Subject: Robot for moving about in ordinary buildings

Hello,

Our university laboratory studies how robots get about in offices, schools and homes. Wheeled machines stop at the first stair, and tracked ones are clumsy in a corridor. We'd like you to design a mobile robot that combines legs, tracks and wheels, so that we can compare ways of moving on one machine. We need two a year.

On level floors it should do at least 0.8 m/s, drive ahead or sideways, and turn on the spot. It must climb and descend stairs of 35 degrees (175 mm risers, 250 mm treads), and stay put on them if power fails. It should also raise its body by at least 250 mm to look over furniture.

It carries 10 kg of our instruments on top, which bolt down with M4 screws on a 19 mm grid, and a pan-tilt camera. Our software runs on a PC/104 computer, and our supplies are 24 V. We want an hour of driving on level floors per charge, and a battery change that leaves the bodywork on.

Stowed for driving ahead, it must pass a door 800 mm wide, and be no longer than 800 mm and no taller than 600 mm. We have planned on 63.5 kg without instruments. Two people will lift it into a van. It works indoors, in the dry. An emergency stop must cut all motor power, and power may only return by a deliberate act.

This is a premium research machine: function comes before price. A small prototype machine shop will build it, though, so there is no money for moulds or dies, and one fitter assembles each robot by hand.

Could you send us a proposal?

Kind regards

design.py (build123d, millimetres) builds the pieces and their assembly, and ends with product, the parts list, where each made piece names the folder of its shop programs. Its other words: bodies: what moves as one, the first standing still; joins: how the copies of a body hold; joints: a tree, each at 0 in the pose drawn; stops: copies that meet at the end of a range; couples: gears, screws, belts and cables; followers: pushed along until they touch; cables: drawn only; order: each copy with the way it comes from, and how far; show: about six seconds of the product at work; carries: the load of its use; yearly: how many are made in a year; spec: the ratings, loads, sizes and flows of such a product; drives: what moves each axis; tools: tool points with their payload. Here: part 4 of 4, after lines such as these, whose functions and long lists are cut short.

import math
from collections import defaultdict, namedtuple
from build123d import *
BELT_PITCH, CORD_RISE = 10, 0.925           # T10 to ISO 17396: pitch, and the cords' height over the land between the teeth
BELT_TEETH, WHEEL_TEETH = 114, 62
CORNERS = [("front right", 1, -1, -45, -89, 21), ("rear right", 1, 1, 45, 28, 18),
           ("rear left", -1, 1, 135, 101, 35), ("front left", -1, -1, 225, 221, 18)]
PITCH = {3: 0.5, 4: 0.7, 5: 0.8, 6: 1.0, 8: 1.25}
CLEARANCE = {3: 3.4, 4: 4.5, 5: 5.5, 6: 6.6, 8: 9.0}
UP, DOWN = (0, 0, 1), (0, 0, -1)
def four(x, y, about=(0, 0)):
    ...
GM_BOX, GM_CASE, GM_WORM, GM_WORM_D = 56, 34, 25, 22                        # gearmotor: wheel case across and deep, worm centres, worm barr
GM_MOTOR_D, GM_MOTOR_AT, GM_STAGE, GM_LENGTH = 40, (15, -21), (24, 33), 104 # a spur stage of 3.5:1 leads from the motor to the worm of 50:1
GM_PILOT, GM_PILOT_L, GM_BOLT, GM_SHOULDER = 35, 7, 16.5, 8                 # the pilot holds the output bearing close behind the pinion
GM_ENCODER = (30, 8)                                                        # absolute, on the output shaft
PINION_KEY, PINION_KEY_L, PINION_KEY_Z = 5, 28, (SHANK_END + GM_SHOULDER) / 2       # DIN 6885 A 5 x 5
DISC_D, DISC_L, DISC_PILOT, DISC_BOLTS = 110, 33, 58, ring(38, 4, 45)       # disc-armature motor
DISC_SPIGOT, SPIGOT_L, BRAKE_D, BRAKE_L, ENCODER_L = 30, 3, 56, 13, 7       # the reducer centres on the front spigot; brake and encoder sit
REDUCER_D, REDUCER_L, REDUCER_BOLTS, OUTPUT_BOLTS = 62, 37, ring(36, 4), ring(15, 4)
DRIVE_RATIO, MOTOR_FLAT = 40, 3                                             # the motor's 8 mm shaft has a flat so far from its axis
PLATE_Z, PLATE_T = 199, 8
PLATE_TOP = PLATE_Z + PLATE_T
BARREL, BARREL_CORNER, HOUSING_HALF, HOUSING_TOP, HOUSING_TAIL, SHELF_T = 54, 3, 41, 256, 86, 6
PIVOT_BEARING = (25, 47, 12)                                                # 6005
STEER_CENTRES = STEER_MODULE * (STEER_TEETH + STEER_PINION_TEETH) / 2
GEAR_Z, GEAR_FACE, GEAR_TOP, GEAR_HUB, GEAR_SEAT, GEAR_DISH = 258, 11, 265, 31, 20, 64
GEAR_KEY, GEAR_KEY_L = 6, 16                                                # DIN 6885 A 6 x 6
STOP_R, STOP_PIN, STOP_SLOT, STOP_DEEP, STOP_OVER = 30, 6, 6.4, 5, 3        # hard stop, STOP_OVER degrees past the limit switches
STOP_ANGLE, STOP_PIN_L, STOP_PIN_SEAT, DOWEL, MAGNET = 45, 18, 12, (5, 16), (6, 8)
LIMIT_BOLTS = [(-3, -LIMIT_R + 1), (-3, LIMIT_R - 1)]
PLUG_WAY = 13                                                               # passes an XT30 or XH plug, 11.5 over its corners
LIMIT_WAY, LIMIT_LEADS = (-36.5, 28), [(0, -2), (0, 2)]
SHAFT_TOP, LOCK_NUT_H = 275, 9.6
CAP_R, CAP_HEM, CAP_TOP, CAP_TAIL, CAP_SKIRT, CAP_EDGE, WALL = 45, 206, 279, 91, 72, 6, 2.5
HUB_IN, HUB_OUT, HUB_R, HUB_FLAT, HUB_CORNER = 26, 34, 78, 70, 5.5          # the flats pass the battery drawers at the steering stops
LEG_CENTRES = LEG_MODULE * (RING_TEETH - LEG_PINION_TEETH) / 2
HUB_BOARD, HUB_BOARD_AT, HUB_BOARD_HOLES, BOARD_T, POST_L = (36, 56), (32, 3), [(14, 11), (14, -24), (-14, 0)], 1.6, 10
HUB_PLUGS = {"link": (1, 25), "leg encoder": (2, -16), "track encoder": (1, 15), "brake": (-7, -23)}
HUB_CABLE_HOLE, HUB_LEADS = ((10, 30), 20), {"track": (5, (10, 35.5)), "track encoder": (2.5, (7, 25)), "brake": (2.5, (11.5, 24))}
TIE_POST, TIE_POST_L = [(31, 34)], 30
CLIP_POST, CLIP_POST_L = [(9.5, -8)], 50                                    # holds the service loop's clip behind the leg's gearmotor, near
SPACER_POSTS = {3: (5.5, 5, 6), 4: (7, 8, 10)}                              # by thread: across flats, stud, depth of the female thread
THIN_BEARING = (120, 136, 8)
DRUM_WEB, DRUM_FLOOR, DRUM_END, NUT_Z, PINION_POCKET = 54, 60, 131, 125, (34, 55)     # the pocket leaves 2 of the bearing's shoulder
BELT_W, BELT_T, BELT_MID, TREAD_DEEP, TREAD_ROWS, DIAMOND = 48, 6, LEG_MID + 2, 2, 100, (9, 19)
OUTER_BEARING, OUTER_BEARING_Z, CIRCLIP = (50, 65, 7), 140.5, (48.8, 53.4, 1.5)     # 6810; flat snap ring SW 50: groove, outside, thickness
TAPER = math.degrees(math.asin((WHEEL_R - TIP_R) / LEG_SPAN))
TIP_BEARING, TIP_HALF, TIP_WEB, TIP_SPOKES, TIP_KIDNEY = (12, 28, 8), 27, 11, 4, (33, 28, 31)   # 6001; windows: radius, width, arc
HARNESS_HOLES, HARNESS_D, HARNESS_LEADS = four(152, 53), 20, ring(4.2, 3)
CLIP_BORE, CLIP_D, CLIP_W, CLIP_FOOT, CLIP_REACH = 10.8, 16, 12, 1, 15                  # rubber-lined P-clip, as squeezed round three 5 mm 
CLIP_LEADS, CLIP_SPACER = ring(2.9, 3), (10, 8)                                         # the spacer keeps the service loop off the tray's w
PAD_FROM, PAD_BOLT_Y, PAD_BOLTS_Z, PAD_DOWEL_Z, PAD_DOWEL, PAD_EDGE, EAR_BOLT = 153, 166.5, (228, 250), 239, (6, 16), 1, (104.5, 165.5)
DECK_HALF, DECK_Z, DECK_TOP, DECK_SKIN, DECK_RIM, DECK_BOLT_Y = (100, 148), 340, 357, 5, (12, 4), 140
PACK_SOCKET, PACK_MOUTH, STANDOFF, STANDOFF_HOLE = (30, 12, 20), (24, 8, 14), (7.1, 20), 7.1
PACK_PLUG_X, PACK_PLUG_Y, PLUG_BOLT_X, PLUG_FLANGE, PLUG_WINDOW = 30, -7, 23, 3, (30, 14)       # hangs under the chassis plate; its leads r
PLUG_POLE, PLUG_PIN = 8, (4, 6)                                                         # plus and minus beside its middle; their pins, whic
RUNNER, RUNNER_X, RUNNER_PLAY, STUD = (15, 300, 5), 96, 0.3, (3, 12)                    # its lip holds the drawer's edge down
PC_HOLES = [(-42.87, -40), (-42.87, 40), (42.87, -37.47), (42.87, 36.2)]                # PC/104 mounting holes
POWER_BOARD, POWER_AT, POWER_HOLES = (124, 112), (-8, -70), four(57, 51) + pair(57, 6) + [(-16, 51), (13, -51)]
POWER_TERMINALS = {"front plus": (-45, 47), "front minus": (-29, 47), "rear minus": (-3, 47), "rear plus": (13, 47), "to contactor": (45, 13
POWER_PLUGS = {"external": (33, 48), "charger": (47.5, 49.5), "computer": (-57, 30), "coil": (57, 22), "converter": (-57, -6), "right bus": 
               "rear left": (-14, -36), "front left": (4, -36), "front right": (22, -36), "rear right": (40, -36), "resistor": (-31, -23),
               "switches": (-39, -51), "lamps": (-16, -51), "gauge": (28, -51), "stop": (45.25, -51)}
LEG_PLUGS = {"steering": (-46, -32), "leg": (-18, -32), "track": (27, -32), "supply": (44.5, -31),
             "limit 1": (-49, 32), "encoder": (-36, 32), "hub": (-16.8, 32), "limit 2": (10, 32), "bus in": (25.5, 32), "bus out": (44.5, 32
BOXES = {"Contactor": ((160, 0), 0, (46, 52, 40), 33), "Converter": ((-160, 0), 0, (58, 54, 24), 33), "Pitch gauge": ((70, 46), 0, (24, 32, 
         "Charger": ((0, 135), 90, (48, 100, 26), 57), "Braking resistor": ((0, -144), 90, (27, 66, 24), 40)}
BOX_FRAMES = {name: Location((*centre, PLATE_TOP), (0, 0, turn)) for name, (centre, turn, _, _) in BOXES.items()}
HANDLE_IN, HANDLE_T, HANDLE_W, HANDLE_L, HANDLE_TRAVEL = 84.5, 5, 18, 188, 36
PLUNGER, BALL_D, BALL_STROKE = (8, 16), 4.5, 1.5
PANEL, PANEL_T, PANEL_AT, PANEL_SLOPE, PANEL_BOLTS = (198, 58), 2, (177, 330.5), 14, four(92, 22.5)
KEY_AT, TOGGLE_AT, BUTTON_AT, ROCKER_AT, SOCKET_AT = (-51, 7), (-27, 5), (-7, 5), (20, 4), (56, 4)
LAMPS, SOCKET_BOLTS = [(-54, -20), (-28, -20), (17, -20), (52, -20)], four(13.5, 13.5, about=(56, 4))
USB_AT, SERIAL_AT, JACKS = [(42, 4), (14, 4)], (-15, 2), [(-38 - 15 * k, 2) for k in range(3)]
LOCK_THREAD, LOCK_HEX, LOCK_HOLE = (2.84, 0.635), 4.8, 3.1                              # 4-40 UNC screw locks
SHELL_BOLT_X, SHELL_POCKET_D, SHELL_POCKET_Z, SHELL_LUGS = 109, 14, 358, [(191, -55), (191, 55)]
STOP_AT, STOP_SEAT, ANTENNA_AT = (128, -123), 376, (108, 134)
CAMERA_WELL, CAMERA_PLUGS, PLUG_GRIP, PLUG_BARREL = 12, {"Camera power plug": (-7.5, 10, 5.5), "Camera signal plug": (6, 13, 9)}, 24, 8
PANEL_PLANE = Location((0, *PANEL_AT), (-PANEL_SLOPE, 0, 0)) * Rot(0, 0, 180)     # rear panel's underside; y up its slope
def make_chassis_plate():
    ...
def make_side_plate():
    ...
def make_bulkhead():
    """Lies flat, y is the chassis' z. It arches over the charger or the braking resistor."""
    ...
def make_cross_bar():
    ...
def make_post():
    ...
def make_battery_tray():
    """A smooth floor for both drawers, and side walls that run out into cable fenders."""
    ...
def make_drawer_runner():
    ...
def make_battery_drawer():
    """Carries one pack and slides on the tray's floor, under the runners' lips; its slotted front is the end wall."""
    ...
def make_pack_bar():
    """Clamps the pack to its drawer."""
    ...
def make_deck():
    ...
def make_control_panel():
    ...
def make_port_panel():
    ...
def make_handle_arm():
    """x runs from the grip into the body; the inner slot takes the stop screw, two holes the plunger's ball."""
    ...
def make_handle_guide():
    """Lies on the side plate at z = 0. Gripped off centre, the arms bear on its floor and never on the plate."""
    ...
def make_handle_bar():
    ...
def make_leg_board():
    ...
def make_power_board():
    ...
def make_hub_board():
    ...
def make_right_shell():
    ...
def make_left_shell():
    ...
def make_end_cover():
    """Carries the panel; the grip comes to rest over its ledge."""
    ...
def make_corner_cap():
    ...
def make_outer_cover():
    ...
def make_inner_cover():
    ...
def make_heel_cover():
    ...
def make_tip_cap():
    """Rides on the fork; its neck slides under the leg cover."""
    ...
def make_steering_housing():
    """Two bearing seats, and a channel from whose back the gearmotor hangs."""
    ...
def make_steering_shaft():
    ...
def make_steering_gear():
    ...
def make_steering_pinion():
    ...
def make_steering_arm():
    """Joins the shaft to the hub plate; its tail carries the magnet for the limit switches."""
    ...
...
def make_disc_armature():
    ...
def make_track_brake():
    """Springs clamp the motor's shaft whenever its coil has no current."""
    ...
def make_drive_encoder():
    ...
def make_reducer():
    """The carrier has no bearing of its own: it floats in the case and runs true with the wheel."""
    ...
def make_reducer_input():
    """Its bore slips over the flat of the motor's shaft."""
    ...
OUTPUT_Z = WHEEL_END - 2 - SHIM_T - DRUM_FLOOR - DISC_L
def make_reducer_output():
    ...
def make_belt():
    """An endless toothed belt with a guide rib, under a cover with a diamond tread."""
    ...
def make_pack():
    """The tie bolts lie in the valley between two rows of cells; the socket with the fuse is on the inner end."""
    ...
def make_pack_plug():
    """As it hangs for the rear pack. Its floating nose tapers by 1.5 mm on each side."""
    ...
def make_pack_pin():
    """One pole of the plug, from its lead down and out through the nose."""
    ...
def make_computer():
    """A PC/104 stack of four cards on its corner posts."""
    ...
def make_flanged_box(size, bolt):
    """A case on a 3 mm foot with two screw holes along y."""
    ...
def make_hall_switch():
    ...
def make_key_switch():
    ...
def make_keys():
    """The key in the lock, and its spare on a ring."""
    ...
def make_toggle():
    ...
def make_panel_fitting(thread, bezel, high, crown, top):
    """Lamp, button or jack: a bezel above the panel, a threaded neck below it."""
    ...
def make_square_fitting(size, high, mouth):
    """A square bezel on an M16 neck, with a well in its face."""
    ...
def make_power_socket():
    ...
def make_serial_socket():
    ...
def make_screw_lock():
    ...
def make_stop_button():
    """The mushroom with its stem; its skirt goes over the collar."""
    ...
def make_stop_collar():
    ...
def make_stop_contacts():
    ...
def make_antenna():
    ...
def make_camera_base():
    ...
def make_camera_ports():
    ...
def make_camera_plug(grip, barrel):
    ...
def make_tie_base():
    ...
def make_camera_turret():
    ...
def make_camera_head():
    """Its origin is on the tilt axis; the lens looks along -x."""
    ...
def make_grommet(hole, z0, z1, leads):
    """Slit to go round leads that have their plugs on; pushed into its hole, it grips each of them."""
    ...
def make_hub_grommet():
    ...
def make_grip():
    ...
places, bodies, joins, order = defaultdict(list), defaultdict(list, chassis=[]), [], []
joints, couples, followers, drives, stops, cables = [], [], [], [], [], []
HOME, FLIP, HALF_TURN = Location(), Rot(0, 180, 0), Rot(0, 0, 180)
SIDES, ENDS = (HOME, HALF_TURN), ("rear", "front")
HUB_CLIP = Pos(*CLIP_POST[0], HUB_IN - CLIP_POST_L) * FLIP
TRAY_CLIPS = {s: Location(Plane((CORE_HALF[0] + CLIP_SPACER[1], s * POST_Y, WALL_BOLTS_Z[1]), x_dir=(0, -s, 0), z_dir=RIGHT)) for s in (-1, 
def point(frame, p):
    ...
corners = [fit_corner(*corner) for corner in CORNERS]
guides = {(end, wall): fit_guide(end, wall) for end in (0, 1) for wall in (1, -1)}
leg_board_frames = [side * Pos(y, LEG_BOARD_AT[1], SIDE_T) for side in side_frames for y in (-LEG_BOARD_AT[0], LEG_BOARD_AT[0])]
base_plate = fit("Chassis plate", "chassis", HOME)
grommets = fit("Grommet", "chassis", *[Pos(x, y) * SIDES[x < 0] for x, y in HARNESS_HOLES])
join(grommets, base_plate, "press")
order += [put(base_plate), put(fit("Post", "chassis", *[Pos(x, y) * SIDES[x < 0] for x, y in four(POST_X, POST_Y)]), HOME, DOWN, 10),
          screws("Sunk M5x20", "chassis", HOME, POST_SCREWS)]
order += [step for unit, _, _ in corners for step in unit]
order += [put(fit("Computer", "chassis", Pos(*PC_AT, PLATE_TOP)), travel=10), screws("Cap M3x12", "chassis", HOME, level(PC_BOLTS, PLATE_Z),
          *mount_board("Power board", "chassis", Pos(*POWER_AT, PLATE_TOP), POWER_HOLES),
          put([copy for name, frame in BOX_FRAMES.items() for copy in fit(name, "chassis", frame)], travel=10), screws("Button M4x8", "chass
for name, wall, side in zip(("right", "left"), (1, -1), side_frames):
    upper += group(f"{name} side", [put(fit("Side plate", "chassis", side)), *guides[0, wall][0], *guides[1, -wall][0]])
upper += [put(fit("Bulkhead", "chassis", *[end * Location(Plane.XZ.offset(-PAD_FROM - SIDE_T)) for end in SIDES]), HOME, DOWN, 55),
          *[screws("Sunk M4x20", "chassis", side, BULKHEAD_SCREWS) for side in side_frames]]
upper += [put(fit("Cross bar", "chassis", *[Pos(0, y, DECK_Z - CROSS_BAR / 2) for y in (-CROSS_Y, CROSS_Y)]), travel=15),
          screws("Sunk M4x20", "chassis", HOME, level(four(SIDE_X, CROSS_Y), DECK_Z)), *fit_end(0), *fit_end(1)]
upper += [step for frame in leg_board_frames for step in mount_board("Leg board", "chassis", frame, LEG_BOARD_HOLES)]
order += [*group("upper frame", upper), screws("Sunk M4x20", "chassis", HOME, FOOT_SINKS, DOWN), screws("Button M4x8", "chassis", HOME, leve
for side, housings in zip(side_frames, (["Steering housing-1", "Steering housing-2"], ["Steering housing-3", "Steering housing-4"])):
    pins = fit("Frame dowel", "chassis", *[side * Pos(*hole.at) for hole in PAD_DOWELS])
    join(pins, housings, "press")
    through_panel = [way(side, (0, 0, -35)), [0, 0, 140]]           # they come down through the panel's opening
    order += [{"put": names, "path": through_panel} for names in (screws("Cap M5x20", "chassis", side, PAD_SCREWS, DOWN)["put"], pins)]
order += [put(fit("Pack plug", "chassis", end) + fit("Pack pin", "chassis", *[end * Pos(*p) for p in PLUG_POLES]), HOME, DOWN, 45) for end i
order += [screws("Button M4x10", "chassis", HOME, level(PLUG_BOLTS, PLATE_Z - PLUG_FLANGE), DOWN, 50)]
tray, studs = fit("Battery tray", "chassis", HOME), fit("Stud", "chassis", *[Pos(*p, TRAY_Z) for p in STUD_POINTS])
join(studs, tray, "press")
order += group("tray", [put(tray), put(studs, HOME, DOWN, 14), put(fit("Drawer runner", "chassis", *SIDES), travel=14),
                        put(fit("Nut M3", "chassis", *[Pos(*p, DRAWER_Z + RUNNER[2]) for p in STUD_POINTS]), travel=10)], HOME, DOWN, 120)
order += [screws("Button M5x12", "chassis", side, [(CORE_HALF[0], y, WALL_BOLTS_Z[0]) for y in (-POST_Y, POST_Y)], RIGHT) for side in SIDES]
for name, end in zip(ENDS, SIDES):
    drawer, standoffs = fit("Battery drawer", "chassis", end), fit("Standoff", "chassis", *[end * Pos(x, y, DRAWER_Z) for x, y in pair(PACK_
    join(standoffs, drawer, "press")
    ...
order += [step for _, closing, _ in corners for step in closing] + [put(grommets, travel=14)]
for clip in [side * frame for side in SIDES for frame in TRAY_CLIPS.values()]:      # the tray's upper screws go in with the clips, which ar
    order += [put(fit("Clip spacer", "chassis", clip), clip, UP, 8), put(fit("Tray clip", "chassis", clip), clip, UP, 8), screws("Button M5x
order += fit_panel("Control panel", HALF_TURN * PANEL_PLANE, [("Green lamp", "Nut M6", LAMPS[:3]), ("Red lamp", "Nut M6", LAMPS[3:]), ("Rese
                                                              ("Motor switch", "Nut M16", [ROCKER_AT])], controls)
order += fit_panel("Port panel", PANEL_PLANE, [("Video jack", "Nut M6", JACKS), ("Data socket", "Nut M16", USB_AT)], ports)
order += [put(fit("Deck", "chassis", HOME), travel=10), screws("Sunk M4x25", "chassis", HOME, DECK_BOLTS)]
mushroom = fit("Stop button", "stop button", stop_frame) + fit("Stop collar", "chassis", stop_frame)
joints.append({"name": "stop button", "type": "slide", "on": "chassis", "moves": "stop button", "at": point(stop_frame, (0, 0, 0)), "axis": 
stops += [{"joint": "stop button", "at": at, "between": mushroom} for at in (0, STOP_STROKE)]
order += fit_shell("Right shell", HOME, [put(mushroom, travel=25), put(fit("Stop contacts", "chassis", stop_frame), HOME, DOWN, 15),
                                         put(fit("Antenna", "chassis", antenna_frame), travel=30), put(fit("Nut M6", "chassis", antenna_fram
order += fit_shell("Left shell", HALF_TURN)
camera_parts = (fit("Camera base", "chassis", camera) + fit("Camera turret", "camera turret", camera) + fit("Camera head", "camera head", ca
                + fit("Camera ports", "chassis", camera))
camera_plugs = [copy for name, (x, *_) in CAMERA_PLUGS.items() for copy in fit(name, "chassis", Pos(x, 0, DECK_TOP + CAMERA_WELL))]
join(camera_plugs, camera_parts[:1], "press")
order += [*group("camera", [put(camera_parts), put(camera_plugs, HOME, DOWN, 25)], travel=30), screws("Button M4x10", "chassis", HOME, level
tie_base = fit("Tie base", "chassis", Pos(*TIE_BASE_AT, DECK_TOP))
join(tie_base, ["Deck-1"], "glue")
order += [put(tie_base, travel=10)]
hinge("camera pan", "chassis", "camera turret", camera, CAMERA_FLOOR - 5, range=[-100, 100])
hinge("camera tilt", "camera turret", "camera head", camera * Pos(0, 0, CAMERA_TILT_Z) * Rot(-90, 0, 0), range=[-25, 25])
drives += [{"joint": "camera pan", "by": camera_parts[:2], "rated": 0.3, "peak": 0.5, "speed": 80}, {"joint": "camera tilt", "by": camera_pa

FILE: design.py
# ================================================================ wiring
# Rails
#   VBAT  24 V 100 A  two NiMH packs, each with a 50 A fuse in its socket, and the panel's power socket (30 V, 30 A fuse); each comes through an ideal diode
#                     on the power board, so the socket's pins are dead when it is open and no source feeds another
#   VM    24 V 100 A  VBAT through the contactor, on M5 terminals and 16 mm2 leads; a 30 A fuse and 2.5 mm2 cores to each leg board
#                     all twelve motors take 76 A rated and 152 A at their peaks, but the controllers hold their sum to 80 A; what they give back above 32 V goes into the braking resistor
#   VL    24 V 5 A    VBAT through a 5 A fuse, the key switch and a cut-off at 19 V; by the bus cable to each leg board, and to the pitch gauge
#   RUN   24 V 1.2 A  VL through stop button, motor switch and a self-holding relay; the contactor's coil, and by the bus cable the brakes and the gate drivers' enable
#   VPC   24 V 2 A    VL through the toggle switch to the converter, which gives 5 V 6 A (computer) and 12 V 2 A (camera)
#                     the 12 V goes by the converter's lead to the power board, through a further contact of RUN's relay, and back to a splice with the camera's lead
#   +5V   5 V 0.5 A   each leg board's regulator; its controller, encoders, Hall switches and hub board
# Each corner; every H-bridge rectifies synchronously, and its driver chops at the peak current by itself
#   steering gearmotor  5.5 A, 11 A peak   leg board, H-bridge "steering"; its absolute encoder to plug "encoder", two Hall switches to "limit 1" and "limit 2"
#   leg gearmotor       5.5 A, 11 A peak   leg board, H-bridge "leg", by a black lead across the steering joint
#   track motor         8 A, 16 A peak     leg board, H-bridge "track" and a choke, by a black lead across the steering joint and through the hub plate
#   track brake         24 V 0.25 A        RUN, and a switch on the leg board
#   the brake and the encoders of leg and track go to the hub board, and from there by the grey lead to plug "hub"; nothing is wired inside the leg, which turns without end
# Body
#   stop button, motor switch, key, a blown fuse or flat packs drop RUN: the contactor opens, the camera loses its 12 V, the bridges sleep, the brakes close and the worms hold legs and steering
#   each controller reads RUN and clears its commands; RUN comes back only when the reset button is pressed
#   the controllers also read VL and VM, and the computer each pack's voltage, for the low-battery warning
#   the charger takes 4.3 A from the power socket through a 7.5 A fuse, a 10 A plug (JST VH) and 1 mm2 cores
#   it charges each pack in place by its own lead to the pack's plug, with the pack's thermistor
#   the bus cable carries both CAN buses from the computer through the power board to the right and the left pair of leg boards
#   the last board of each side has its two jumpers set, which end the buses in 120 ohms; on every board a TVS array guards each bus at its plugs
#   the camera's 12 V lead and its video and pan-tilt line rise through the deck and plug into its underside
#   the computer takes that line, the antenna and the port panel; the power board feeds the four lamps
BEND = 3.3                  # radius of a cable's bends, in diameters
CORES = {-3.6: "#b01818 plastic", 3.6: "black rubber"}      # plus and minus of an XT60 plug
# the three leads to each hub are PUR robot cable for bending and twisting; they hang as one service loop, cut alike on all corners for steering from stop to stop
LOOP_L = 170                # from clip to clip, along the middle of the bundle
RUN_Z, RUN_SPREAD = (170, 197), 1.4     # corners of the run from the grommet to the tray's clip; a lead's rise there by its place in the bundle
GATHER_Y = (1, 10, 10)      # where each lead turns down into the hub's clip
PLUG_TOP, PC_TOP, WAY_IN, WAY_OUT = POST_L + BOARD_T + 5, PLATE_TOP + 56.6, 66, 127


def at(frame, *p):
    return Vector(point(frame, p))


def station(body, p, heading):
    return [body, [round(v, 2) for v in p], [round(v, 4) for v in heading]]


def stations(body, d, *corners):
    """Straight runs between corners, each corner rounded."""
    corners = [Vector(c) for c in corners]
    ways = [(b - a).normalized() for a, b in zip(corners, corners[1:])]
    found = [(corners[0], ways[0])]
    for corner, before, after in zip(corners[1:], ways, ways[1:]):
        reach = BEND * d * math.tan(math.radians(before.get_angle(after)) / 2)
        found += [(corner - before * reach, before), (corner + after * reach, after)]
    return [station(body, p, w) for p, w in found + [(corners[-1], ways[-1])]]


def service_loop(bracket, start, end, arc_z):
    """From the tray's clip straight down to arc_z, round a half circle, and straight up to the hub's clip."""
    first, last = (Vector(p.X, p.Y, arc_z) for p in (start, end))
    span = last - first
    return [station("chassis", first, DOWN), station("chassis", first + span / 2 + Vector(DOWN) * span.length / 2, span.normalized()), station(bracket, last, UP)]


def wire(d, *corners, body="chassis", then=(), finish="black rubber"):
    cables.append({"d": d, "finish": finish, "through": stations(body, d, *corners) + list(then)})


def plugged(frame, spot, rise, shift=(0, 0)):
    """A socket on a board, and the first corner above it."""
    return [at(frame, spot[0] + shift[0], spot[1] + shift[1], PLUG_TOP + z) for z in (0, rise)]


def from_power(name, rise, shift=(0, 0)):
    return plugged(Pos(*POWER_AT, PLATE_TOP), (POWER_PLUGS | POWER_TERMINALS)[name], rise, shift)


def on_box(name, x, y, rise):
    """A terminal on top of a box, and the first corner above it."""
    return [at(BOX_FRAMES[name], x, y, BOXES[name][2][2] + z) for z in (0, rise)]


def to_pack(end, shift, high):
    """Down through the chassis plate to the terminals of a pack's plug."""
    return [at(end, PACK_PLUG_X + shift, PACK_PLUG_Y, z) for z in (high, PLATE_Z)]


def to_computer(x, y, rise=22):
    return [(x, y, PC_TOP + rise), (x, y, PC_TOP)]


def through_side(side, y, z):
    return [at(side, x, y, z) for x in (WAY_IN, WAY_OUT)]


def wire_corner(name, sx, sy, board_frame, bracket, corner, hub):
    side, s = SIDES[sx < 0], sx * sy
    socket = lambda plug, rise, shift=(0, 0): plugged(board_frame, LEG_PLUGS[plug], rise, shift)
    hub_socket = lambda plug, rise: plugged(hub * Pos(*HUB_BOARD_AT, HUB_IN) * FLIP, HUB_PLUGS[plug], rise)
    for shift, colour in CORES.items():
        wire(4, *from_power(name, 30, (shift, 0)), *through_side(side, 11 * s + 0.6 * shift, 229), *socket("supply", 18, (shift, 0))[::-1], finish=colour)

    # steering motor, its encoder, and the limit switches under the chassis plate
    (motor_y, motor_z), seat_z, past = GM_MOTOR_AT, HOUSING_TOP - SHELF_T, -CAP_TAIL - 8
    wire(4, *socket("steering", 34), *[at(corner, -120, y, seat_z + motor_z) for y in (-60 * s, -motor_y - s * GM_MOTOR_D / 2)])
    encoder_z = seat_z - GM_CASE - GM_ENCODER[1] / 2
    runs = {"encoder": [(-STEER_CENTRES - 12, 9, encoder_z), (past, 14, encoder_z), (past, 14, 272)]}
    for (x, y), (_, across), plug in zip(LIMIT_BOLTS, LIMIT_LEADS, ("limit 1", "limit 2")):
        way_x, way_y, beside = LIMIT_WAY[0], LIMIT_WAY[1] + across, 222 - across
        under = [(x - 3, y, PLATE_Z - 2.5), *[(way_x, y, PLATE_Z - 4)] * (y < 0), (way_x, way_y, 187)]
        runs[plug] = [*under, (way_x, way_y, 214), (-STEER_CENTRES, 33, beside), (past, 20 + across, beside), (past, 20 + across, 272)]
    for plug, run in runs.items():
        wire(2.5, *[at(corner, *p) for p in run], *[at(side, 140, 130 * s, 300)] * (s > 0), *socket(plug, 20)[::-1])

    # three leads run from the grommet under the chassis plate to the tray's clip, and hang from there to the hub's clip; only the loop between the clips moves
    ends = {"leg": (-motor_y, 20, HUB_IN + motor_z - GM_MOTOR_D / 2), "track": (*HUB_LEADS["track"][1], DRUM_FLOOR),
            "hub": (HUB_BOARD_AT[0] - HUB_PLUGS["link"][0], HUB_BOARD_AT[1] + HUB_PLUGS["link"][1], HUB_IN - PLUG_TOP)}
    wall_mouth, hub_mouth = at(TRAY_CLIPS[s], CLIP_REACH, s * CLIP_W / 2, CLIP_D / 2), at(HUB_CLIP, CLIP_REACH, -CLIP_W / 2, CLIP_D / 2)
    start, end = at(side, *wall_mouth), at(hub, *hub_mouth)
    arc_z = (start.Z + end.Z + math.pi / 2 * math.hypot(end.X - start.X, end.Y - start.Y) - LOOP_L) / 2
    for k, (plug, (end_x, end_y, end_z)) in enumerate(ends.items()):
        (dx, dy), (du, dv) = (spots[k - (s < 0)] for spots in (HARNESS_LEADS, CLIP_LEADS))         # so sorted, they hang side by side at mid steering
        x, y = HARNESS_HOLES[-1][0] + dx, HARNESS_HOLES[-1][1] * s + dy
        u, v, w = wall_mouth + Vector(du, dv)
        run = [at(side, *p) for p in ((x, y, 230), (x, y, RUN_Z[0] + RUN_SPREAD * s * dy), (u, v, RUN_Z[1] + RUN_SPREAD * s * dv), (u, v, w))]
        u, v, w = hub_mouth - Vector(CLIP_LEADS[k][0], 0, CLIP_LEADS[k][1])
        tail = [at(hub, *p) for p in ((u, v, w), (u, GATHER_Y[k], w), (end_x, end_y, w), (end_x, end_y, end_z))]
        wire(5, *socket(plug, 24), *run, then=service_loop(bracket, run[-1], tail[0], arc_z) + stations(bracket, 5, *tail), finish="#b4b2ac plastic" if plug == "hub" else "black rubber")
    for plug, rise, depth in (("track encoder", 12, BRAKE_Z - ENCODER_L), ("brake", 18, BRAKE_Z)):
        wire(2.5, *hub_socket(plug, rise), *[at(hub, *HUB_LEADS[plug][1], a) for a in (HUB_IN - PLUG_TOP - rise, DRUM_FLOOR + depth)], body=bracket)
    wire(2.5, *hub_socket("leg encoder", 35), *[at(hub, 6, 6 - LEG_CENTRES, HUB_IN - GM_CASE - GM_ENCODER[1] - a) for a in (10, 0)], body=bracket)


for (name, sx, sy, *_), board_frame, (_, _, (bracket, corner, _, hub)) in zip(CORNERS, leg_board_frames, corners):
    wire_corner(name, sx, sy, board_frame, bracket, corner, hub)
for side, plug, (first, second) in zip(SIDES, ("right bus", "left bus"), (leg_board_frames[:2], leg_board_frames[2:])):
    wire(4.5, *from_power(plug, 28), *through_side(side, 0, 236), *plugged(first, LEG_PLUGS["bus in"], 20)[::-1])
    wire(4.5, *plugged(first, LEG_PLUGS["bus out"], 24), *plugged(second, LEG_PLUGS["bus in"], 24)[::-1])

# packs, charger, contactor, braking resistor, converter
front_face, rear_face = (end * PANEL_PLANE * Pos(0, 0, PANEL_T) for end in (HALF_TURN, HOME))
for name, end, output in zip(ENDS, SIDES, (-26, 26)):
    for pole, sign, colour in zip(("plus", "minus"), (1, -1), CORES.values()):
        lead = from_power(f"{name} {pole}", 28 + 9 * sign)
        wire(5, *lead, *to_pack(end, sign * PLUG_POLE, lead[1].Z), finish=colour)
    lead = on_box("Charger", 0, output, 66)
    wire(3, *lead, *to_pack(end, 0, lead[1].Z))
for shift, colour in CORES.items():
    wire(4, *from_power("external", 45, (shift, 0)), *[at(front_face, SOCKET_AT[0] + shift, SOCKET_AT[1], z) for z in (-46, -14)], finish=colour)
    wire(3, *from_power("resistor", 26, (0, -0.7 * shift)), *on_box("Braking resistor", 0, -7 * shift, 18)[::-1], finish=colour)
wire(4.5, *from_power("charger", 76), *on_box("Charger", 0, -42, 66)[::-1])
CONTACTOR_X, CONVERTER_X = (BOXES[name][0][0] - side * BOXES[name][2][0] / 2 for name, side in (("Contactor", 1), ("Converter", -1)))
for terminal, x, y in (("to contactor", 58, 19.5), ("from contactor", 68, -19.5)):
    wire(7, from_power(terminal, 4)[1], (x, y, 228), (CONTACTOR_X, y, 228), finish="#b01818 plastic")
wire(3, *from_power("coil", 18), (WAY_IN, 0, 219), (CONTACTOR_X, 0, 219))
wire(3.5, *from_power("converter", 18), (-WAY_IN, 0, 219), (CONVERTER_X, 0, 219))      # four cores: 24 V in, and the camera's 12 V to the relay and back
wire(4, (CONVERTER_X, 19, 220), (-WAY_IN, 19, 220), (-WAY_IN, 22, PC_TOP + 22), *to_computer(-36, 24))
power_in, signal_in = ([(x, 0, z) for z in (312, DECK_TOP + CAMERA_WELL - PLUG_GRIP)] for x, *_ in CAMERA_PLUGS.values())
wire(4, (CONVERTER_X, -19, 220), (-WAY_IN - 10, -19, 220), (-60, -10, 300), *power_in)

# stop button, sensors, panels
wire(3.5, *from_power("stop", 40), *through_side(HOME, -20, 236), (140, -100, 280), (*STOP_AT, 305), (*STOP_AT, STOP_SEAT - 44))
wire(3, *from_power("gauge", 50), *on_box("Pitch gauge", 0, 0, 50)[::-1])
wire(4, *from_power("computer", PC_TOP + 22 - PLATE_TOP - PLUG_TOP), *to_computer(36, 24))
wire(4, *signal_in[::-1], *to_computer(16, 24))
wire(2.5, *to_computer(30, 70, 30)[::-1], (103, 70, 290), (103, 116, 300), (103, 118, 331), (*ANTENNA_AT, 335), (*ANTENNA_AT, SHELL_POCKET_Z - 12))
for k, (spot, depth) in enumerate(((KEY_AT, 30), (TOGGLE_AT, 14), (ROCKER_AT, 18), (BUTTON_AT, 16))):
    wire(3, *from_power("switches", 30, (5 * k - 7.5, 0)), *[at(front_face, *spot, -z) for z in (46, depth)])
for k, spot in enumerate(LAMPS):
    wire(2.5, *from_power("lamps", 30, (2.5 * k - 5, 0)), *[at(front_face, *spot, -z) for z in (46, 16)])
for spot, depth in [(p, 16) for p in JACKS] + [(p, 18) for p in USB_AT] + [(SERIAL_AT, 10)]:
    wire(3.5, *[at(rear_face, *spot, -z) for z in (depth, 42)], *to_computer(-spot[0] / 2, 96))


def copies(name, piece):
    return [place * piece for place in places[name]]


if __name__ == "__main__":
    assembly = Compound(children=[
        *copies("Steering housing", make_steering_housing()),  # Steering housing
        *copies("Pivot bearing inner ring", make_ring(PIVOT_BEARING, False)),  # Pivot bearing inner ring
        *copies("Pivot bearing outer ring", make_ring(PIVOT_BEARING, True)),  # Pivot bearing outer ring
        *copies("Stop pin", make_dowel(STOP_PIN, STOP_PIN_L)),  # Stop pin
        *copies("Gearmotor", make_gearmotor()),  # Gearmotor
        *copies("Gearmotor shaft", make_gearmotor_shaft()),  # Gearmotor shaft
        *copies("Joint encoder", make_joint_encoder()),  # Joint encoder
        *copies("Pinion key", make_key(PINION_KEY, PINION_KEY_L)),  # Pinion key
        *copies("Steering pinion", make_steering_pinion()),  # Steering pinion
        *copies("Pivot spacer", make_pivot_spacer()),  # Pivot spacer
        *copies("Hall switch", make_hall_switch()),  # Hall switch
        *copies("Hub plate", make_hub_plate()),  # Hub plate
        *copies("Steering arm", make_steering_arm()),  # Steering arm
        *copies("Dowel", make_dowel(*DOWEL)),  # Dowel
        *copies("Magnet", make_tube(0, MAGNET[0], 0, MAGNET[1])),  # Magnet
        *copies("Steering shaft", make_steering_shaft()),  # Steering shaft
        *copies("Hub grommet", make_hub_grommet()),  # Hub grommet
        *copies("Leg pinion", make_leg_pinion()),  # Leg pinion
        *copies("Hub drum", make_hub_drum()),  # Hub drum
        *copies("Disc motor", make_disc_motor()),  # Disc motor
        *copies("Disc armature", make_disc_armature()),  # Disc armature
        *copies("Track brake", make_track_brake()),  # Track brake
        *copies("Drive encoder", make_drive_encoder()),  # Drive encoder
        *copies("Reducer", make_reducer()),  # Reducer
        *copies("Reducer input", make_reducer_input()),  # Reducer input
        *copies("Reducer output", make_reducer_output()),  # Reducer output
        *copies("Board post", make_spacer_post(POST_L)),  # Board post
        *copies("Hub board", make_hub_board()),  # Hub board
        *copies("Tie post", make_spacer_post(TIE_POST_L)),  # Tie post
        *copies("Cable tie", make_cable_tie()),  # Cable tie
        *copies("Clip post", make_spacer_post(CLIP_POST_L, 4)),  # Clip post
        *copies("Hub clip", make_clip(4)),  # Hub clip
        *copies("Leg hub", make_leg_hub()),  # Leg hub
        *copies("Ring gear", make_ring_gear()),  # Ring gear
        *copies("Hub bearing inner ring", make_ring(THIN_BEARING, False)),  # Hub bearing inner ring
        *copies("Hub bearing outer ring", make_ring(THIN_BEARING, True)),  # Hub bearing outer ring
        *copies("Slide rail", make_slide_rail()),  # Slide rail
        *copies("Tip wheel", make_tip_wheel()),  # Tip wheel
        *copies("Tip bearing inner ring", make_ring(TIP_BEARING, False)),  # Tip bearing inner ring
        *copies("Tip bearing outer ring", make_ring(TIP_BEARING, True)),  # Tip bearing outer ring
        *copies("Fork cheek", make_fork_cheek()),  # Fork cheek
        *copies("Tip axle", make_tip_axle()),  # Tip axle
        *copies("Tip spacer", make_tip_spacer()),  # Tip spacer
        *copies("Tip sleeve", make_tip_sleeve()),  # Tip sleeve
        *copies("Fork block", make_fork_block()),  # Fork block
        *copies("Fork clamp", make_fork_clamp()),  # Fork clamp
        *copies("Jack bar", make_jack_bar()),  # Jack bar
        *copies("Jack nut", make_nut(8, 13, 4)),  # Jack nut
        *copies("Jack screw", make_jack_screw()),  # Jack screw
        *copies("Leg spacer", make_leg_spacer()),  # Leg spacer
        *copies("Inner plate", make_inner_plate()),  # Inner plate
        *copies("Inner cover", make_inner_cover()),  # Inner cover
        *copies("Heel cover", make_heel_cover()),  # Heel cover
        *copies("Tip cap", make_tip_cap()),  # Tip cap
        *copies("Wheel", make_wheel()),  # Wheel
        *copies("Tyre", make_tyre()),  # Tyre
        *copies("Tyre flange", make_tyre_flange()),  # Tyre flange
        *copies("Belt", make_belt()),  # Belt
        *copies("Drum spacer", make_drum_spacer()),  # Drum spacer
        *copies("Wheel spacer", make_wheel_spacer()),  # Wheel spacer
        *copies("Drum nut", make_drum_nut()),  # Drum nut
        *copies("Drive shim", make_drive_shim()),  # Drive shim
        *copies("Drive disc", make_drive_disc()),  # Drive disc
        *copies("Outer plate", make_outer_plate()),  # Outer plate
        *copies("Outer bearing inner ring", make_ring(OUTER_BEARING, False)),  # Outer bearing inner ring
        *copies("Outer bearing outer ring", make_ring(OUTER_BEARING, True)),  # Outer bearing outer ring
        *copies("Circlip", make_circlip()),  # Circlip
        *copies("Outer cover", make_outer_cover()),  # Outer cover
        *copies("Steering gear", make_steering_gear()),  # Steering gear
        *copies("Gear key", make_key(GEAR_KEY, GEAR_KEY_L)),  # Gear key
        *copies("Lock nut", make_lock_nut()),  # Lock nut
        *copies("Corner cap", make_corner_cap()),  # Corner cap
        *copies("Chassis plate", make_chassis_plate()),  # Chassis plate
        *copies("Grommet", make_grommet(HARNESS_D, PLATE_Z, PLATE_TOP, [(5, spot) for spot in HARNESS_LEADS])),  # Grommet
        *copies("Small grommet", make_grommet(PLUG_WAY, PLATE_Z, PLATE_TOP, [(2.5, spot) for spot in LIMIT_LEADS])),  # Small grommet
        *copies("Clip spacer", make_tube(CLEARANCE[5], CLIP_SPACER[0], -CLIP_SPACER[1], 0)),  # Clip spacer
        *copies("Tray clip", make_clip(5)),  # Tray clip
        *copies("Post", make_post()),  # Post
        *copies("Computer", make_computer()),  # Computer
        *copies("Power board", make_power_board()),  # Power board
        *copies("Contactor", make_flanged_box(*BOXES["Contactor"][2:])),  # Contactor
        *copies("Converter", make_flanged_box(*BOXES["Converter"][2:])),  # Converter
        *copies("Pitch gauge", make_flanged_box(*BOXES["Pitch gauge"][2:])),  # Pitch gauge
        *copies("Charger", make_flanged_box(*BOXES["Charger"][2:])),  # Charger
        *copies("Braking resistor", make_flanged_box(*BOXES["Braking resistor"][2:])),  # Braking resistor
        *copies("Side plate", make_side_plate()),  # Side plate
        *copies("Bulkhead", make_bulkhead()),  # Bulkhead
        *copies("Frame dowel", make_dowel(*PAD_DOWEL)),  # Frame dowel
        *copies("Leg board", make_leg_board()),  # Leg board
        *copies("End cover", make_end_cover()),  # End cover
        *copies("Insert M3", make_tube(3, 4, -4, 0)),  # Insert M3
        *copies("Handle bar", make_handle_bar()),  # Handle bar
        *copies("Grip", make_grip()),  # Grip
        *copies("Handle arm", make_handle_arm()),  # Handle arm
        *copies("Handle guide", make_handle_guide()),  # Handle guide
        *copies("Ball plunger", make_plunger()),  # Ball plunger
        *copies("Plunger ball", make_plunger_ball()),  # Plunger ball
        *copies("Cross bar", make_cross_bar()),  # Cross bar
        *copies("Battery tray", make_battery_tray()),  # Battery tray
        *copies("Stud", make_tube(0, STUD[0], 0, STUD[1])),  # Stud
        *copies("Drawer runner", make_drawer_runner()),  # Drawer runner
        *copies("Pack plug", make_pack_plug()),  # Pack plug
        *copies("Pack pin", make_pack_pin()),  # Pack pin
        *copies("Battery drawer", make_battery_drawer()),  # Battery drawer
        *copies("Standoff", make_tube(5, STANDOFF[0], 0, STANDOFF[1])),  # Standoff
        *copies("Battery pack", make_pack()),  # Battery pack
        *copies("Pack bar", make_pack_bar()),  # Pack bar
        *copies("Control panel", make_control_panel()),  # Control panel
        *copies("Green lamp", make_panel_fitting(6, 9, 2, 5, 5)),  # Green lamp
        *copies("Nut M6", make_nut(6, 10, 3)),  # Nut M6
        *copies("Red lamp", make_panel_fitting(6, 9, 2, 5, 5)),  # Red lamp
        *copies("Reset button", make_panel_fitting(8, 11, 2, 6.5, 7)),  # Reset button
        *copies("Nut M8", make_nut(8, 13, 4)),  # Nut M8
        *copies("Motor switch", make_square_fitting((18, 20), 8, (11, 11))),  # Motor switch
        *copies("Nut M16", make_nut(16, 19, 3)),  # Nut M16
        *copies("Key switch", make_key_switch()),  # Key switch
        *copies("Keys", make_keys()),  # Keys
        *copies("Nut M22", make_nut(22, 26, 3)),  # Nut M22
        *copies("Toggle switch", make_toggle()),  # Toggle switch
        *copies("Power socket", make_power_socket()),  # Power socket
        *copies("Nut M3", make_nut(3, 5.5, 4)),  # Nut M3
        *copies("Port panel", make_port_panel()),  # Port panel
        *copies("Video jack", make_panel_fitting(6, 10, 2, 8.3, 12)),  # Video jack
        *copies("Data socket", make_square_fitting((21, 18), 4, (13, 6))),  # Data socket
        *copies("Serial socket", make_serial_socket()),  # Serial socket
        *copies("Screw lock", make_screw_lock()),  # Screw lock
        *copies("Nut UNC", make_nut(LOCK_THREAD[0], LOCK_HEX, 2)),  # Nut UNC
        *copies("Deck", make_deck()),  # Deck
        *copies("Stop button", make_stop_button()),  # Stop button
        *copies("Stop collar", make_stop_collar()),  # Stop collar
        *copies("Stop contacts", make_stop_contacts()),  # Stop contacts
        *copies("Antenna", make_antenna()),  # Antenna
        *copies("Right shell", make_right_shell()),  # Right shell
        *copies("Insert M4", make_tube(4, 5, -8, 0)),  # Insert M4
        *copies("Left shell", make_left_shell()),  # Left shell
        *copies("Camera base", make_camera_base()),  # Camera base
        *copies("Camera turret", make_camera_turret()),  # Camera turret
        *copies("Camera head", make_camera_head()),  # Camera head
        *copies("Camera ports", make_camera_ports()),  # Camera ports
        *copies("Camera power plug", make_camera_plug(*CAMERA_PLUGS["Camera power plug"][1:])),  # Camera power plug
        *copies("Camera signal plug", make_camera_plug(*CAMERA_PLUGS["Camera signal plug"][1:])),  # Camera signal plug
        *copies("Tie base", make_tie_base()),  # Tie base
        *copies("Button screw M3x10", make_screw("Button", 3, 10)),  # Button screw M3x10
        *copies("Button screw M3x6", make_screw("Button", 3, 6)),  # Button screw M3x6
        *copies("Button screw M4x10", make_screw("Button", 4, 10)),  # Button screw M4x10
        *copies("Button screw M4x12", make_screw("Button", 4, 12)),  # Button screw M4x12
        *copies("Button screw M4x8", make_screw("Button", 4, 8)),  # Button screw M4x8
        *copies("Button screw M5x12", make_screw("Button", 5, 12)),  # Button screw M5x12
        *copies("Button screw M5x16", make_screw("Button", 5, 16)),  # Button screw M5x16
        *copies("Button screw M5x20", make_screw("Button", 5, 20)),  # Button screw M5x20
        *copies("Button screw M6x16", make_screw("Button", 6, 16)),  # Button screw M6x16
        *copies("Cap screw M3x12", make_screw("Cap", 3, 12)),  # Cap screw M3x12
        *copies("Cap screw M4x12", make_screw("Cap", 4, 12)),  # Cap screw M4x12
        *copies("Cap screw M4x16", make_screw("Cap", 4, 16)),  # Cap screw M4x16
        *copies("Cap screw M4x25", make_screw("Cap", 4, 25)),  # Cap screw M4x25
        *copies("Cap screw M4x30", make_screw("Cap", 4, 30)),  # Cap screw M4x30

        *copies("Cap screw M5x100", make_screw("Cap", 5, 100)),  # Cap screw M5x100
        *copies("Cap screw M5x12", make_screw("Cap", 5, 12)),  # Cap screw M5x12
        *copies("Cap screw M5x16", make_screw("Cap", 5, 16)),  # Cap screw M5x16
        *copies("Cap screw M5x20", make_screw("Cap", 5, 20)),  # Cap screw M5x20
        *copies("Sunk screw M4x12", make_screw("Sunk", 4, 12)),  # Sunk screw M4x12
        *copies("Sunk screw M4x16", make_screw("Sunk", 4, 16)),  # Sunk screw M4x16
        *copies("Sunk screw M4x20", make_screw("Sunk", 4, 20)),  # Sunk screw M4x20
        *copies("Sunk screw M4x25", make_screw("Sunk", 4, 25)),  # Sunk screw M4x25
        *copies("Sunk screw M5x20", make_screw("Sunk", 5, 20)),  # Sunk screw M5x20
        *copies("Sunk screw M6x16", make_screw("Sunk", 6, 16)),  # Sunk screw M6x16
    ])


# ================================================================ the product
def thread(male, d, z0, z1, points=((0, 0),), pitch=None):
    return [{"male": male, "d": d, "pitch": pitch or PITCH[d], "from": [x, y, z0], "to": [x, y, z1]} for x, y in points]


def made(material, finish, *names, **more):
    return {name: {"folder": name.lower().replace(" ", "_"), "material": material, "finish": finish, **more} for name in names}


def bought(name, finish, grams, material="steel", **more):
    return {"bought": name, "finish": finish, "grams": grams, "material": material, **more}


ALUMINIUM, STEEL, RED, BLACK = "aluminium 6061-T6", "alloy steel 42CrMo4", "#cf2412 paint", "#202022 plastic"
STANDARD = {"Cap": "ISO4762", "Button": "ISO7380", "Sunk": "ISO10642"}
GEARMOTOR = "DC worm gear motor 24 V 150 W, 175:1, self-locking, 12 N m, hollow output 14 mm, with slip clutch and multi-turn absolute encoder 5 V"
DISC_MOTOR = "neodymium disc-armature DC motor 24 V 150 W 3600 rpm, with encoder and spring-applied brake 0.5 N m"
REDUCER = f"planetary reducer {DRIVE_RATIO}:1, 62 mm, floating flange output"
THIN = "thin-section ball bearing 120 x 136 x 8, sealed"
STEADY = "ball bearing 6810, 50 x 65 x 7, sealed"
PLUNGER_NAME = "spring ball plunger M8 x 16, 18 to 31 N"
CAMERA = "pan-tilt camera 12 V 10 W with two servo motors"
LOCK = "key switch 22 mm, 24 V 6 A"
DRAWER_PLUG = "floating blind-mate drawer plug, 2 x 75 A and 3 x 5 A"
STOP = "emergency stop button 22 mm, latching, normally closed, 24 V 6 A"
pieces = {
    **made(ALUMINIUM, "aluminium", "Chassis plate", "Side plate", "Bulkhead", "Cross bar", "Post", "Deck", "Handle bar", "Steering housing", "Pivot spacer",
           "Leg spacer", "Drum spacer", "Wheel spacer", "Wheel", "Drive disc", "Jack bar", "Fork block", "Fork cheek", "Tip wheel", "Tip sleeve", "Tip spacer"),
    **made(ALUMINIUM, "#2a2a2c paint", "Steering arm", "Hub plate", "Leg hub", "Inner plate", "Outer plate"),
    **made("aluminium 7075-T6", "black anodised aluminium", "Hub drum", threads=thread(True, 120, NUT_Z + 0.5, DRUM_END, pitch=1.5)),
    **made(ALUMINIUM, "aluminium", "Drum nut", threads=thread(False, 120, NUT_Z, DRUM_END, pitch=1.5)),
    **made("aluminium 5052-H32", "aluminium", "Battery tray", "Battery drawer", "Control panel", "Port panel", "Tyre flange"),
    **made("stainless steel 304", "stainless steel", "Handle arm", "Drive shim", "Fork clamp"),
    **made(STEEL, "steel", "Steering shaft", threads=thread(True, 20, GEAR_TOP + 0.5, SHAFT_TOP, pitch=1)),
    **made(STEEL, "steel", "Tip axle"),
    **made(STEEL, "blackened steel", "Steering gear", "Steering pinion", "Ring gear"),
    **made("case-hardening steel 16MnCr5", "blackened steel", "Leg pinion"),
    **made("acetal (POM)", BLACK, "Slide rail", "Handle guide", "Pack bar", "Drawer runner"),
    **made("rubber NR", "#d8d4c0 plastic", "Tyre"),
    **made("PA12", RED, "Right shell", "Left shell", "End cover", "Corner cap", "Outer cover", "Inner cover", "Heel cover", "Tip cap"),
    **made("FR4", "green", "Leg board", "Power board", "Hub board"),
    **{name: {"bought": f"{STANDARD[name.split()[0]]} {name.split()[2]}"} for name in places if name.split()[0] in STANDARD},
    **{f"{kind} screw {size}": {"bought": f"{STANDARD[kind]} {size}", "finish": "stainless steel"}
       for kind, size in (("Cap", "M4x25"), ("Cap", "M4x30"), ("Cap", "M5x20"), ("Button", "M5x12"), ("Button", "M5x20"), ("Button", "M6x16"), ("Sunk", "M4x25"))},
    **{name: {"bought": size} for name, size in {
        "Jack screw": "ISO4017 M8x40", "Jack nut": "ISO4035 M8", "Nut M6": "ISO4035 M6x0.75", "Nut M8": "ISO4035 M8x0.75", "Nut M3": "ISO10511 M3",
        "Dowel": "ISO2338 5x16", "Insert M3": "INSERT M3x4", "Insert M4": "INSERT M4x8",
        "Standoff": "STANDOFF M5x20", "Stud": "STUD M3x12", "Magnet": "MAGNET 6x8", "Pivot bearing inner ring": "BEARING 6005", "Pivot bearing outer ring": "BEARING 6005",
        "Tip bearing inner ring": "BEARING 6001", "Tip bearing outer ring": "BEARING 6001"}.items()},
    "Hub bearing inner ring": bought(THIN, "steel", 55),
    "Hub bearing outer ring": bought(THIN, "steel", 95),
    "Stop pin": bought("hardened dowel pin ISO 8734 6 x 18", "steel", 4),
    "Frame dowel": bought("hardened pull-out dowel pin ISO 8735 6 x 16", "steel", 3),
    "Outer bearing inner ring": bought(STEADY, "steel", 19),
    "Outer bearing outer ring": bought(STEADY, "steel", 33),
    "Circlip": bought("flat-wire snap ring SW 50 for shafts, 1.5 thick", "blackened steel", 4, "spring steel", flexible=True),
    "Ball plunger": bought(PLUNGER_NAME, "blackened steel", 4, threads=thread(True, PLUNGER[0], 0, PLUNGER[1])),
    "Plunger ball": bought(PLUNGER_NAME, "steel", 0.4),
    "Pinion key": bought("parallel key DIN 6885 A 5 x 5 x 28", "steel", 5),
    "Gear key": bought("parallel key DIN 6885 A 6 x 6 x 16", "steel", 4),
    "Lock nut": bought("self-locking shaft nut GUK M20 x 1", "steel", 26, threads=thread(False, 20, 0, LOCK_NUT_H, pitch=1)),
    "Nut M16": bought("panel nut M16 x 1", "steel", 3, threads=thread(False, 16, 0, 3, pitch=1)),
    "Nut M22": bought("panel nut M22 x 1", "steel", 5, threads=thread(False, 22, 0, 3, pitch=1)),
    "Board post": bought("hexagon spacer M3 x 10, male and female", "brass", 2, "brass", threads=thread(True, 3, 0, -5) + thread(False, 3, POST_L, POST_L - 6)),
    "Tie post": bought("hexagon spacer M3 x 30, male and female", "#202022 paint", 6, "brass", threads=thread(True, 3, 0, -5)),
    "Clip post": bought("hexagon spacer M4 x 50, male and female", "blackened steel", 15,
                        threads=thread(True, 4, 0, -SPACER_POSTS[4][1]) + thread(False, 4, CLIP_POST_L, CLIP_POST_L - SPACER_POSTS[4][2])),
    "Clip spacer": bought("round spacer 10 x 8 for M5", "aluminium", 1, "aluminium"),
    "Hub clip": bought("rubber-lined cable P-clip 10 x 12, for M4", "black rubber", 6),
    "Tray clip": bought("rubber-lined cable P-clip 10 x 12, for M5", "black rubber", 6),
    "Tie base": bought("adhesive cable-tie base 13 x 13", "#f0f0ec plastic", 0.5, "PA6"),
    "Cable tie": bought("cable tie 2.5 x 100", BLACK, 0.2, "PA6"),
    "Gearmotor": bought(GEARMOTOR, "#303032 paint", 1130, threads=thread(False, 4, 0, -10, four(GM_BOLT, GM_BOLT))),
    "Gearmotor shaft": bought(GEARMOTOR, "steel", 80),
    "Joint encoder": bought(GEARMOTOR, BLACK, 15, "ABS"),
    "Disc motor": bought(DISC_MOTOR, "zinc steel", 1100, threads=thread(False, 5, 0, 8, DISC_BOLTS) + thread(False, 4, DISC_L, DISC_L - 9, REDUCER_BOLTS)),
    "Disc armature": bought(DISC_MOTOR, "copper", 110, "copper"),
    "Track brake": bought(DISC_MOTOR, "zinc steel", 130),
    "Drive encoder": bought(DISC_MOTOR, BLACK, 25, "ABS"),
    "Reducer": bought(REDUCER, "blackened steel", 330),
    "Reducer input": bought(REDUCER, "steel", 15),
    "Reducer output": bought(REDUCER, "steel", 260, threads=thread(False, 5, OUTPUT_Z, OUTPUT_Z - 11, OUTPUT_BOLTS)),
    "Belt": bought(f"endless toothed belt {BELT_W} T10 x {BELT_TEETH * BELT_PITCH}, steel cords, guide rib 8 x 5, rubber cover with diamond tread", "black rubber", 460, "rubber"),
    "Grip": bought("foam grip 18 x 32 x 169", "black rubber", 15, "foam"),
    "Grommet": bought("slit cable grommet 20 x 8 for three 5 mm leads", "black rubber", 4, "rubber"),
    "Hub grommet": bought("slit cable grommet 20 x 8 for a 5 mm and two 2.5 mm leads", "black rubber", 3, "rubber"),
    "Small grommet": bought("slit cable grommet 13 x 8 for two 2.5 mm leads", "black rubber", 2, "rubber"),
    "Battery pack": bought("NiMH battery pack 24 V 13 Ah, 20 F cells, with 50 A fuse, thermal fuse, thermistor and blind-mate socket", "#27364a plastic", 4500, "ABS"),
    "Pack plug": bought(DRAWER_PLUG, BLACK, 29, "PBT-GF30"),
    "Pack pin": bought(DRAWER_PLUG, "brass", 3, "brass"),
    "Computer": bought("PC/104 computer 5 V 15 W with two CAN ports, analogue inputs, frame grabber and radio", "#1f6b3a plastic", 450, "FR4", threads=thread(False, 3, 0, 8, PC_HOLES)),
    "Contactor": bought("DC contactor 100 A, coil 24 V 2 W with suppressor", BLACK, 220, "PBT-GF30"),
    "Converter": bought("DC-DC converter 24 V to 5 V 6 A and 12 V 2 A", "aluminium", 200, "aluminium"),
    "Charger": bought("two-channel NiMH charger, 30 V in, 2 x 2 A for 20 cells, ends by voltage drop and thermistor", "aluminium", 160, "aluminium"),
    "Braking resistor": bought("aluminium-housed resistor 2.2 ohm 100 W", "#b89a48 paint", 100, "aluminium"),
    "Pitch gauge": bought("two-axis inclinometer 24 V with CAN", BLACK, 45, "ABS"),
    "Hall switch": bought("Hall limit switch 5 V, 4 mT", BLACK, 2, "ABS"),
    "Key switch": bought(LOCK, "#3a3a3c plastic", 45, "PA6", threads=thread(True, 22, 0, -12, pitch=1)),
    "Keys": bought(LOCK, "nickel", 14, "brass"),
    "Toggle switch": bought("toggle switch 24 V 3 A, M6 neck", BLACK, 5, "PA6", threads=thread(True, 6, -PANEL_T, 5, pitch=0.75)),
    "Green lamp": bought("panel LED 24 V 10 mA, green, M6", "#3f9a55 plastic", 3, "PC", threads=thread(True, 6, 0, -9, pitch=0.75)),
    "Red lamp": bought("panel LED 24 V 10 mA, red, M6", "#a02820 plastic", 3, "PC", threads=thread(True, 6, 0, -9, pitch=0.75)),
    "Reset button": bought("push button 24 V 1 A, M8", "#d0303a plastic", 5, "PA6", threads=thread(True, 8, 0, -9, pitch=0.75)),
    "Motor switch": bought("square push switch 24 V 3 A, M16", BLACK, 10, "PA6", threads=thread(True, 16, 0, -12, pitch=1)),
    "Data socket": bought("panel USB socket, M16", BLACK, 10, "PA6", threads=thread(True, 16, 0, -12, pitch=1)),
    "Video jack": bought("panel phono jack, M6", "nickel", 5, "brass", threads=thread(True, 6, 0, -9, pitch=0.75)),
    "Power socket": bought("circular flanged power socket, 3 pins, 35 A", BLACK, 25, "PA6"),
    "Serial socket": bought("D-sub socket, 9 pins", "nickel", 8),
    "Screw lock": bought("D-sub screw lock 4-40 UNC, male and female", "nickel", 1, "brass", threads=thread(True, LOCK_THREAD[0], 0, -8, pitch=LOCK_THREAD[1])),
    "Nut UNC": bought("nut 4-40 UNC, small pattern", "nickel", 0.2, "brass", threads=thread(False, LOCK_THREAD[0], 0, 2, pitch=LOCK_THREAD[1])),
    "Stop button": bought(STOP, "#c4202c plastic", 12, "PA6"),
    "Stop collar": bought(STOP, BLACK, 13, "PA6", threads=thread(True, 22, 0, -16, pitch=1.5)),
    "Stop contacts": bought(STOP, BLACK, 25, "PA6", threads=thread(False, 22, -5, -16, pitch=1.5)),
    "Antenna": bought("stub antenna 2.4 GHz, bulkhead", BLACK, 10, "TPE", threads=thread(True, 6, 0, -9, pitch=0.75)),
    "Camera base": bought(CAMERA, "#2e2e30 plastic", 480, "ABS"),
    "Camera ports": bought(CAMERA, "nickel", 40),
    "Camera power plug": bought("locking DC plug 5.5 x 2.1, 12 V 3 A", BLACK, 5, "PVC"),
    "Camera signal plug": bought("mini-DIN plug, 8 pins, for video and pan-tilt line", BLACK, 8, "PVC"),
    "Camera turret": bought(CAMERA, "#2e2e30 plastic", 130, "ABS"),
    "Camera head": bought(CAMERA, "#38383a plastic", 330, "ABS"),
}

FLAT = round(90 + TAPER) - 1    # leg's swing from upright until its belt lies on the floor


def stance(front, rear, travel):
    """Wheel axes across the body, legs swung forward and back from upright, tracks run on by so many degrees."""
    move = {}
    for name, sx, sy, _, heading, lean in CORNERS:
        move |= {f"{name} steering": 180 * (sx < 0) - heading, f"{name} leg": lean - sx * sy * (rear if sy > 0 else front), f"{name} track": sx * travel}
    return move


def crab(travel):
    """All wheels roll along one diagonal; the two legs at the ends of their steering lean away from the body."""
    move = {}
    for name, sx, sy, _, heading, lean in CORNERS:
        move |= {f"{name} steering": 180 * (sx < 0) + 45 - heading, f"{name} leg": lean + 35 * (sx != sy), f"{name} track": sx * travel}
    return move


show = [{"move": {**crab(0), "front handle": HANDLE_TRAVEL, "rear handle": HANDLE_TRAVEL, "camera pan": -30}, "seconds": 0.8},
        {"move": {**crab(300), "camera pan": 10}, "seconds": 0.7},
        {"move": {**stance(0, 0, 400), "camera pan": 40}, "seconds": 0.8},
        {"move": {**stance(FLAT, FLAT, 800), "camera pan": 90}, "seconds": 2.2},
        {"move": {**stance(FLAT, FLAT, 1300), "camera tilt": -20}, "seconds": 0.9},
        {"move": {**stance(FLAT - 45, FLAT, 1600), "camera tilt": 10}, "seconds": 1}]

product = {
    "name": "Leg-track-wheel robot",
    "yearly": 2,
    "pieces": pieces,
    "bodies": dict(bodies),
    "joins": joins,
    "joints": joints,
    "couples": couples,
    "followers": followers,
    "stops": stops,
    "drives": drives,
    "tools": [{"on": "Deck-1", "at": [0, 0, DECK_TOP], "payload_kg": 10}],
    "carries": [{"on": ["Deck-1"], "newtons": 100}],
    "cables": cables,
    "order": order,
    "show": show,
    "spec": {"grams": 63500, "volts": 24,
             "loads": [{"joint": "rear right leg", "newton_metres": 120}, {"on": "Handle bar-1", "newtons": 350, "way": UP}]},
}
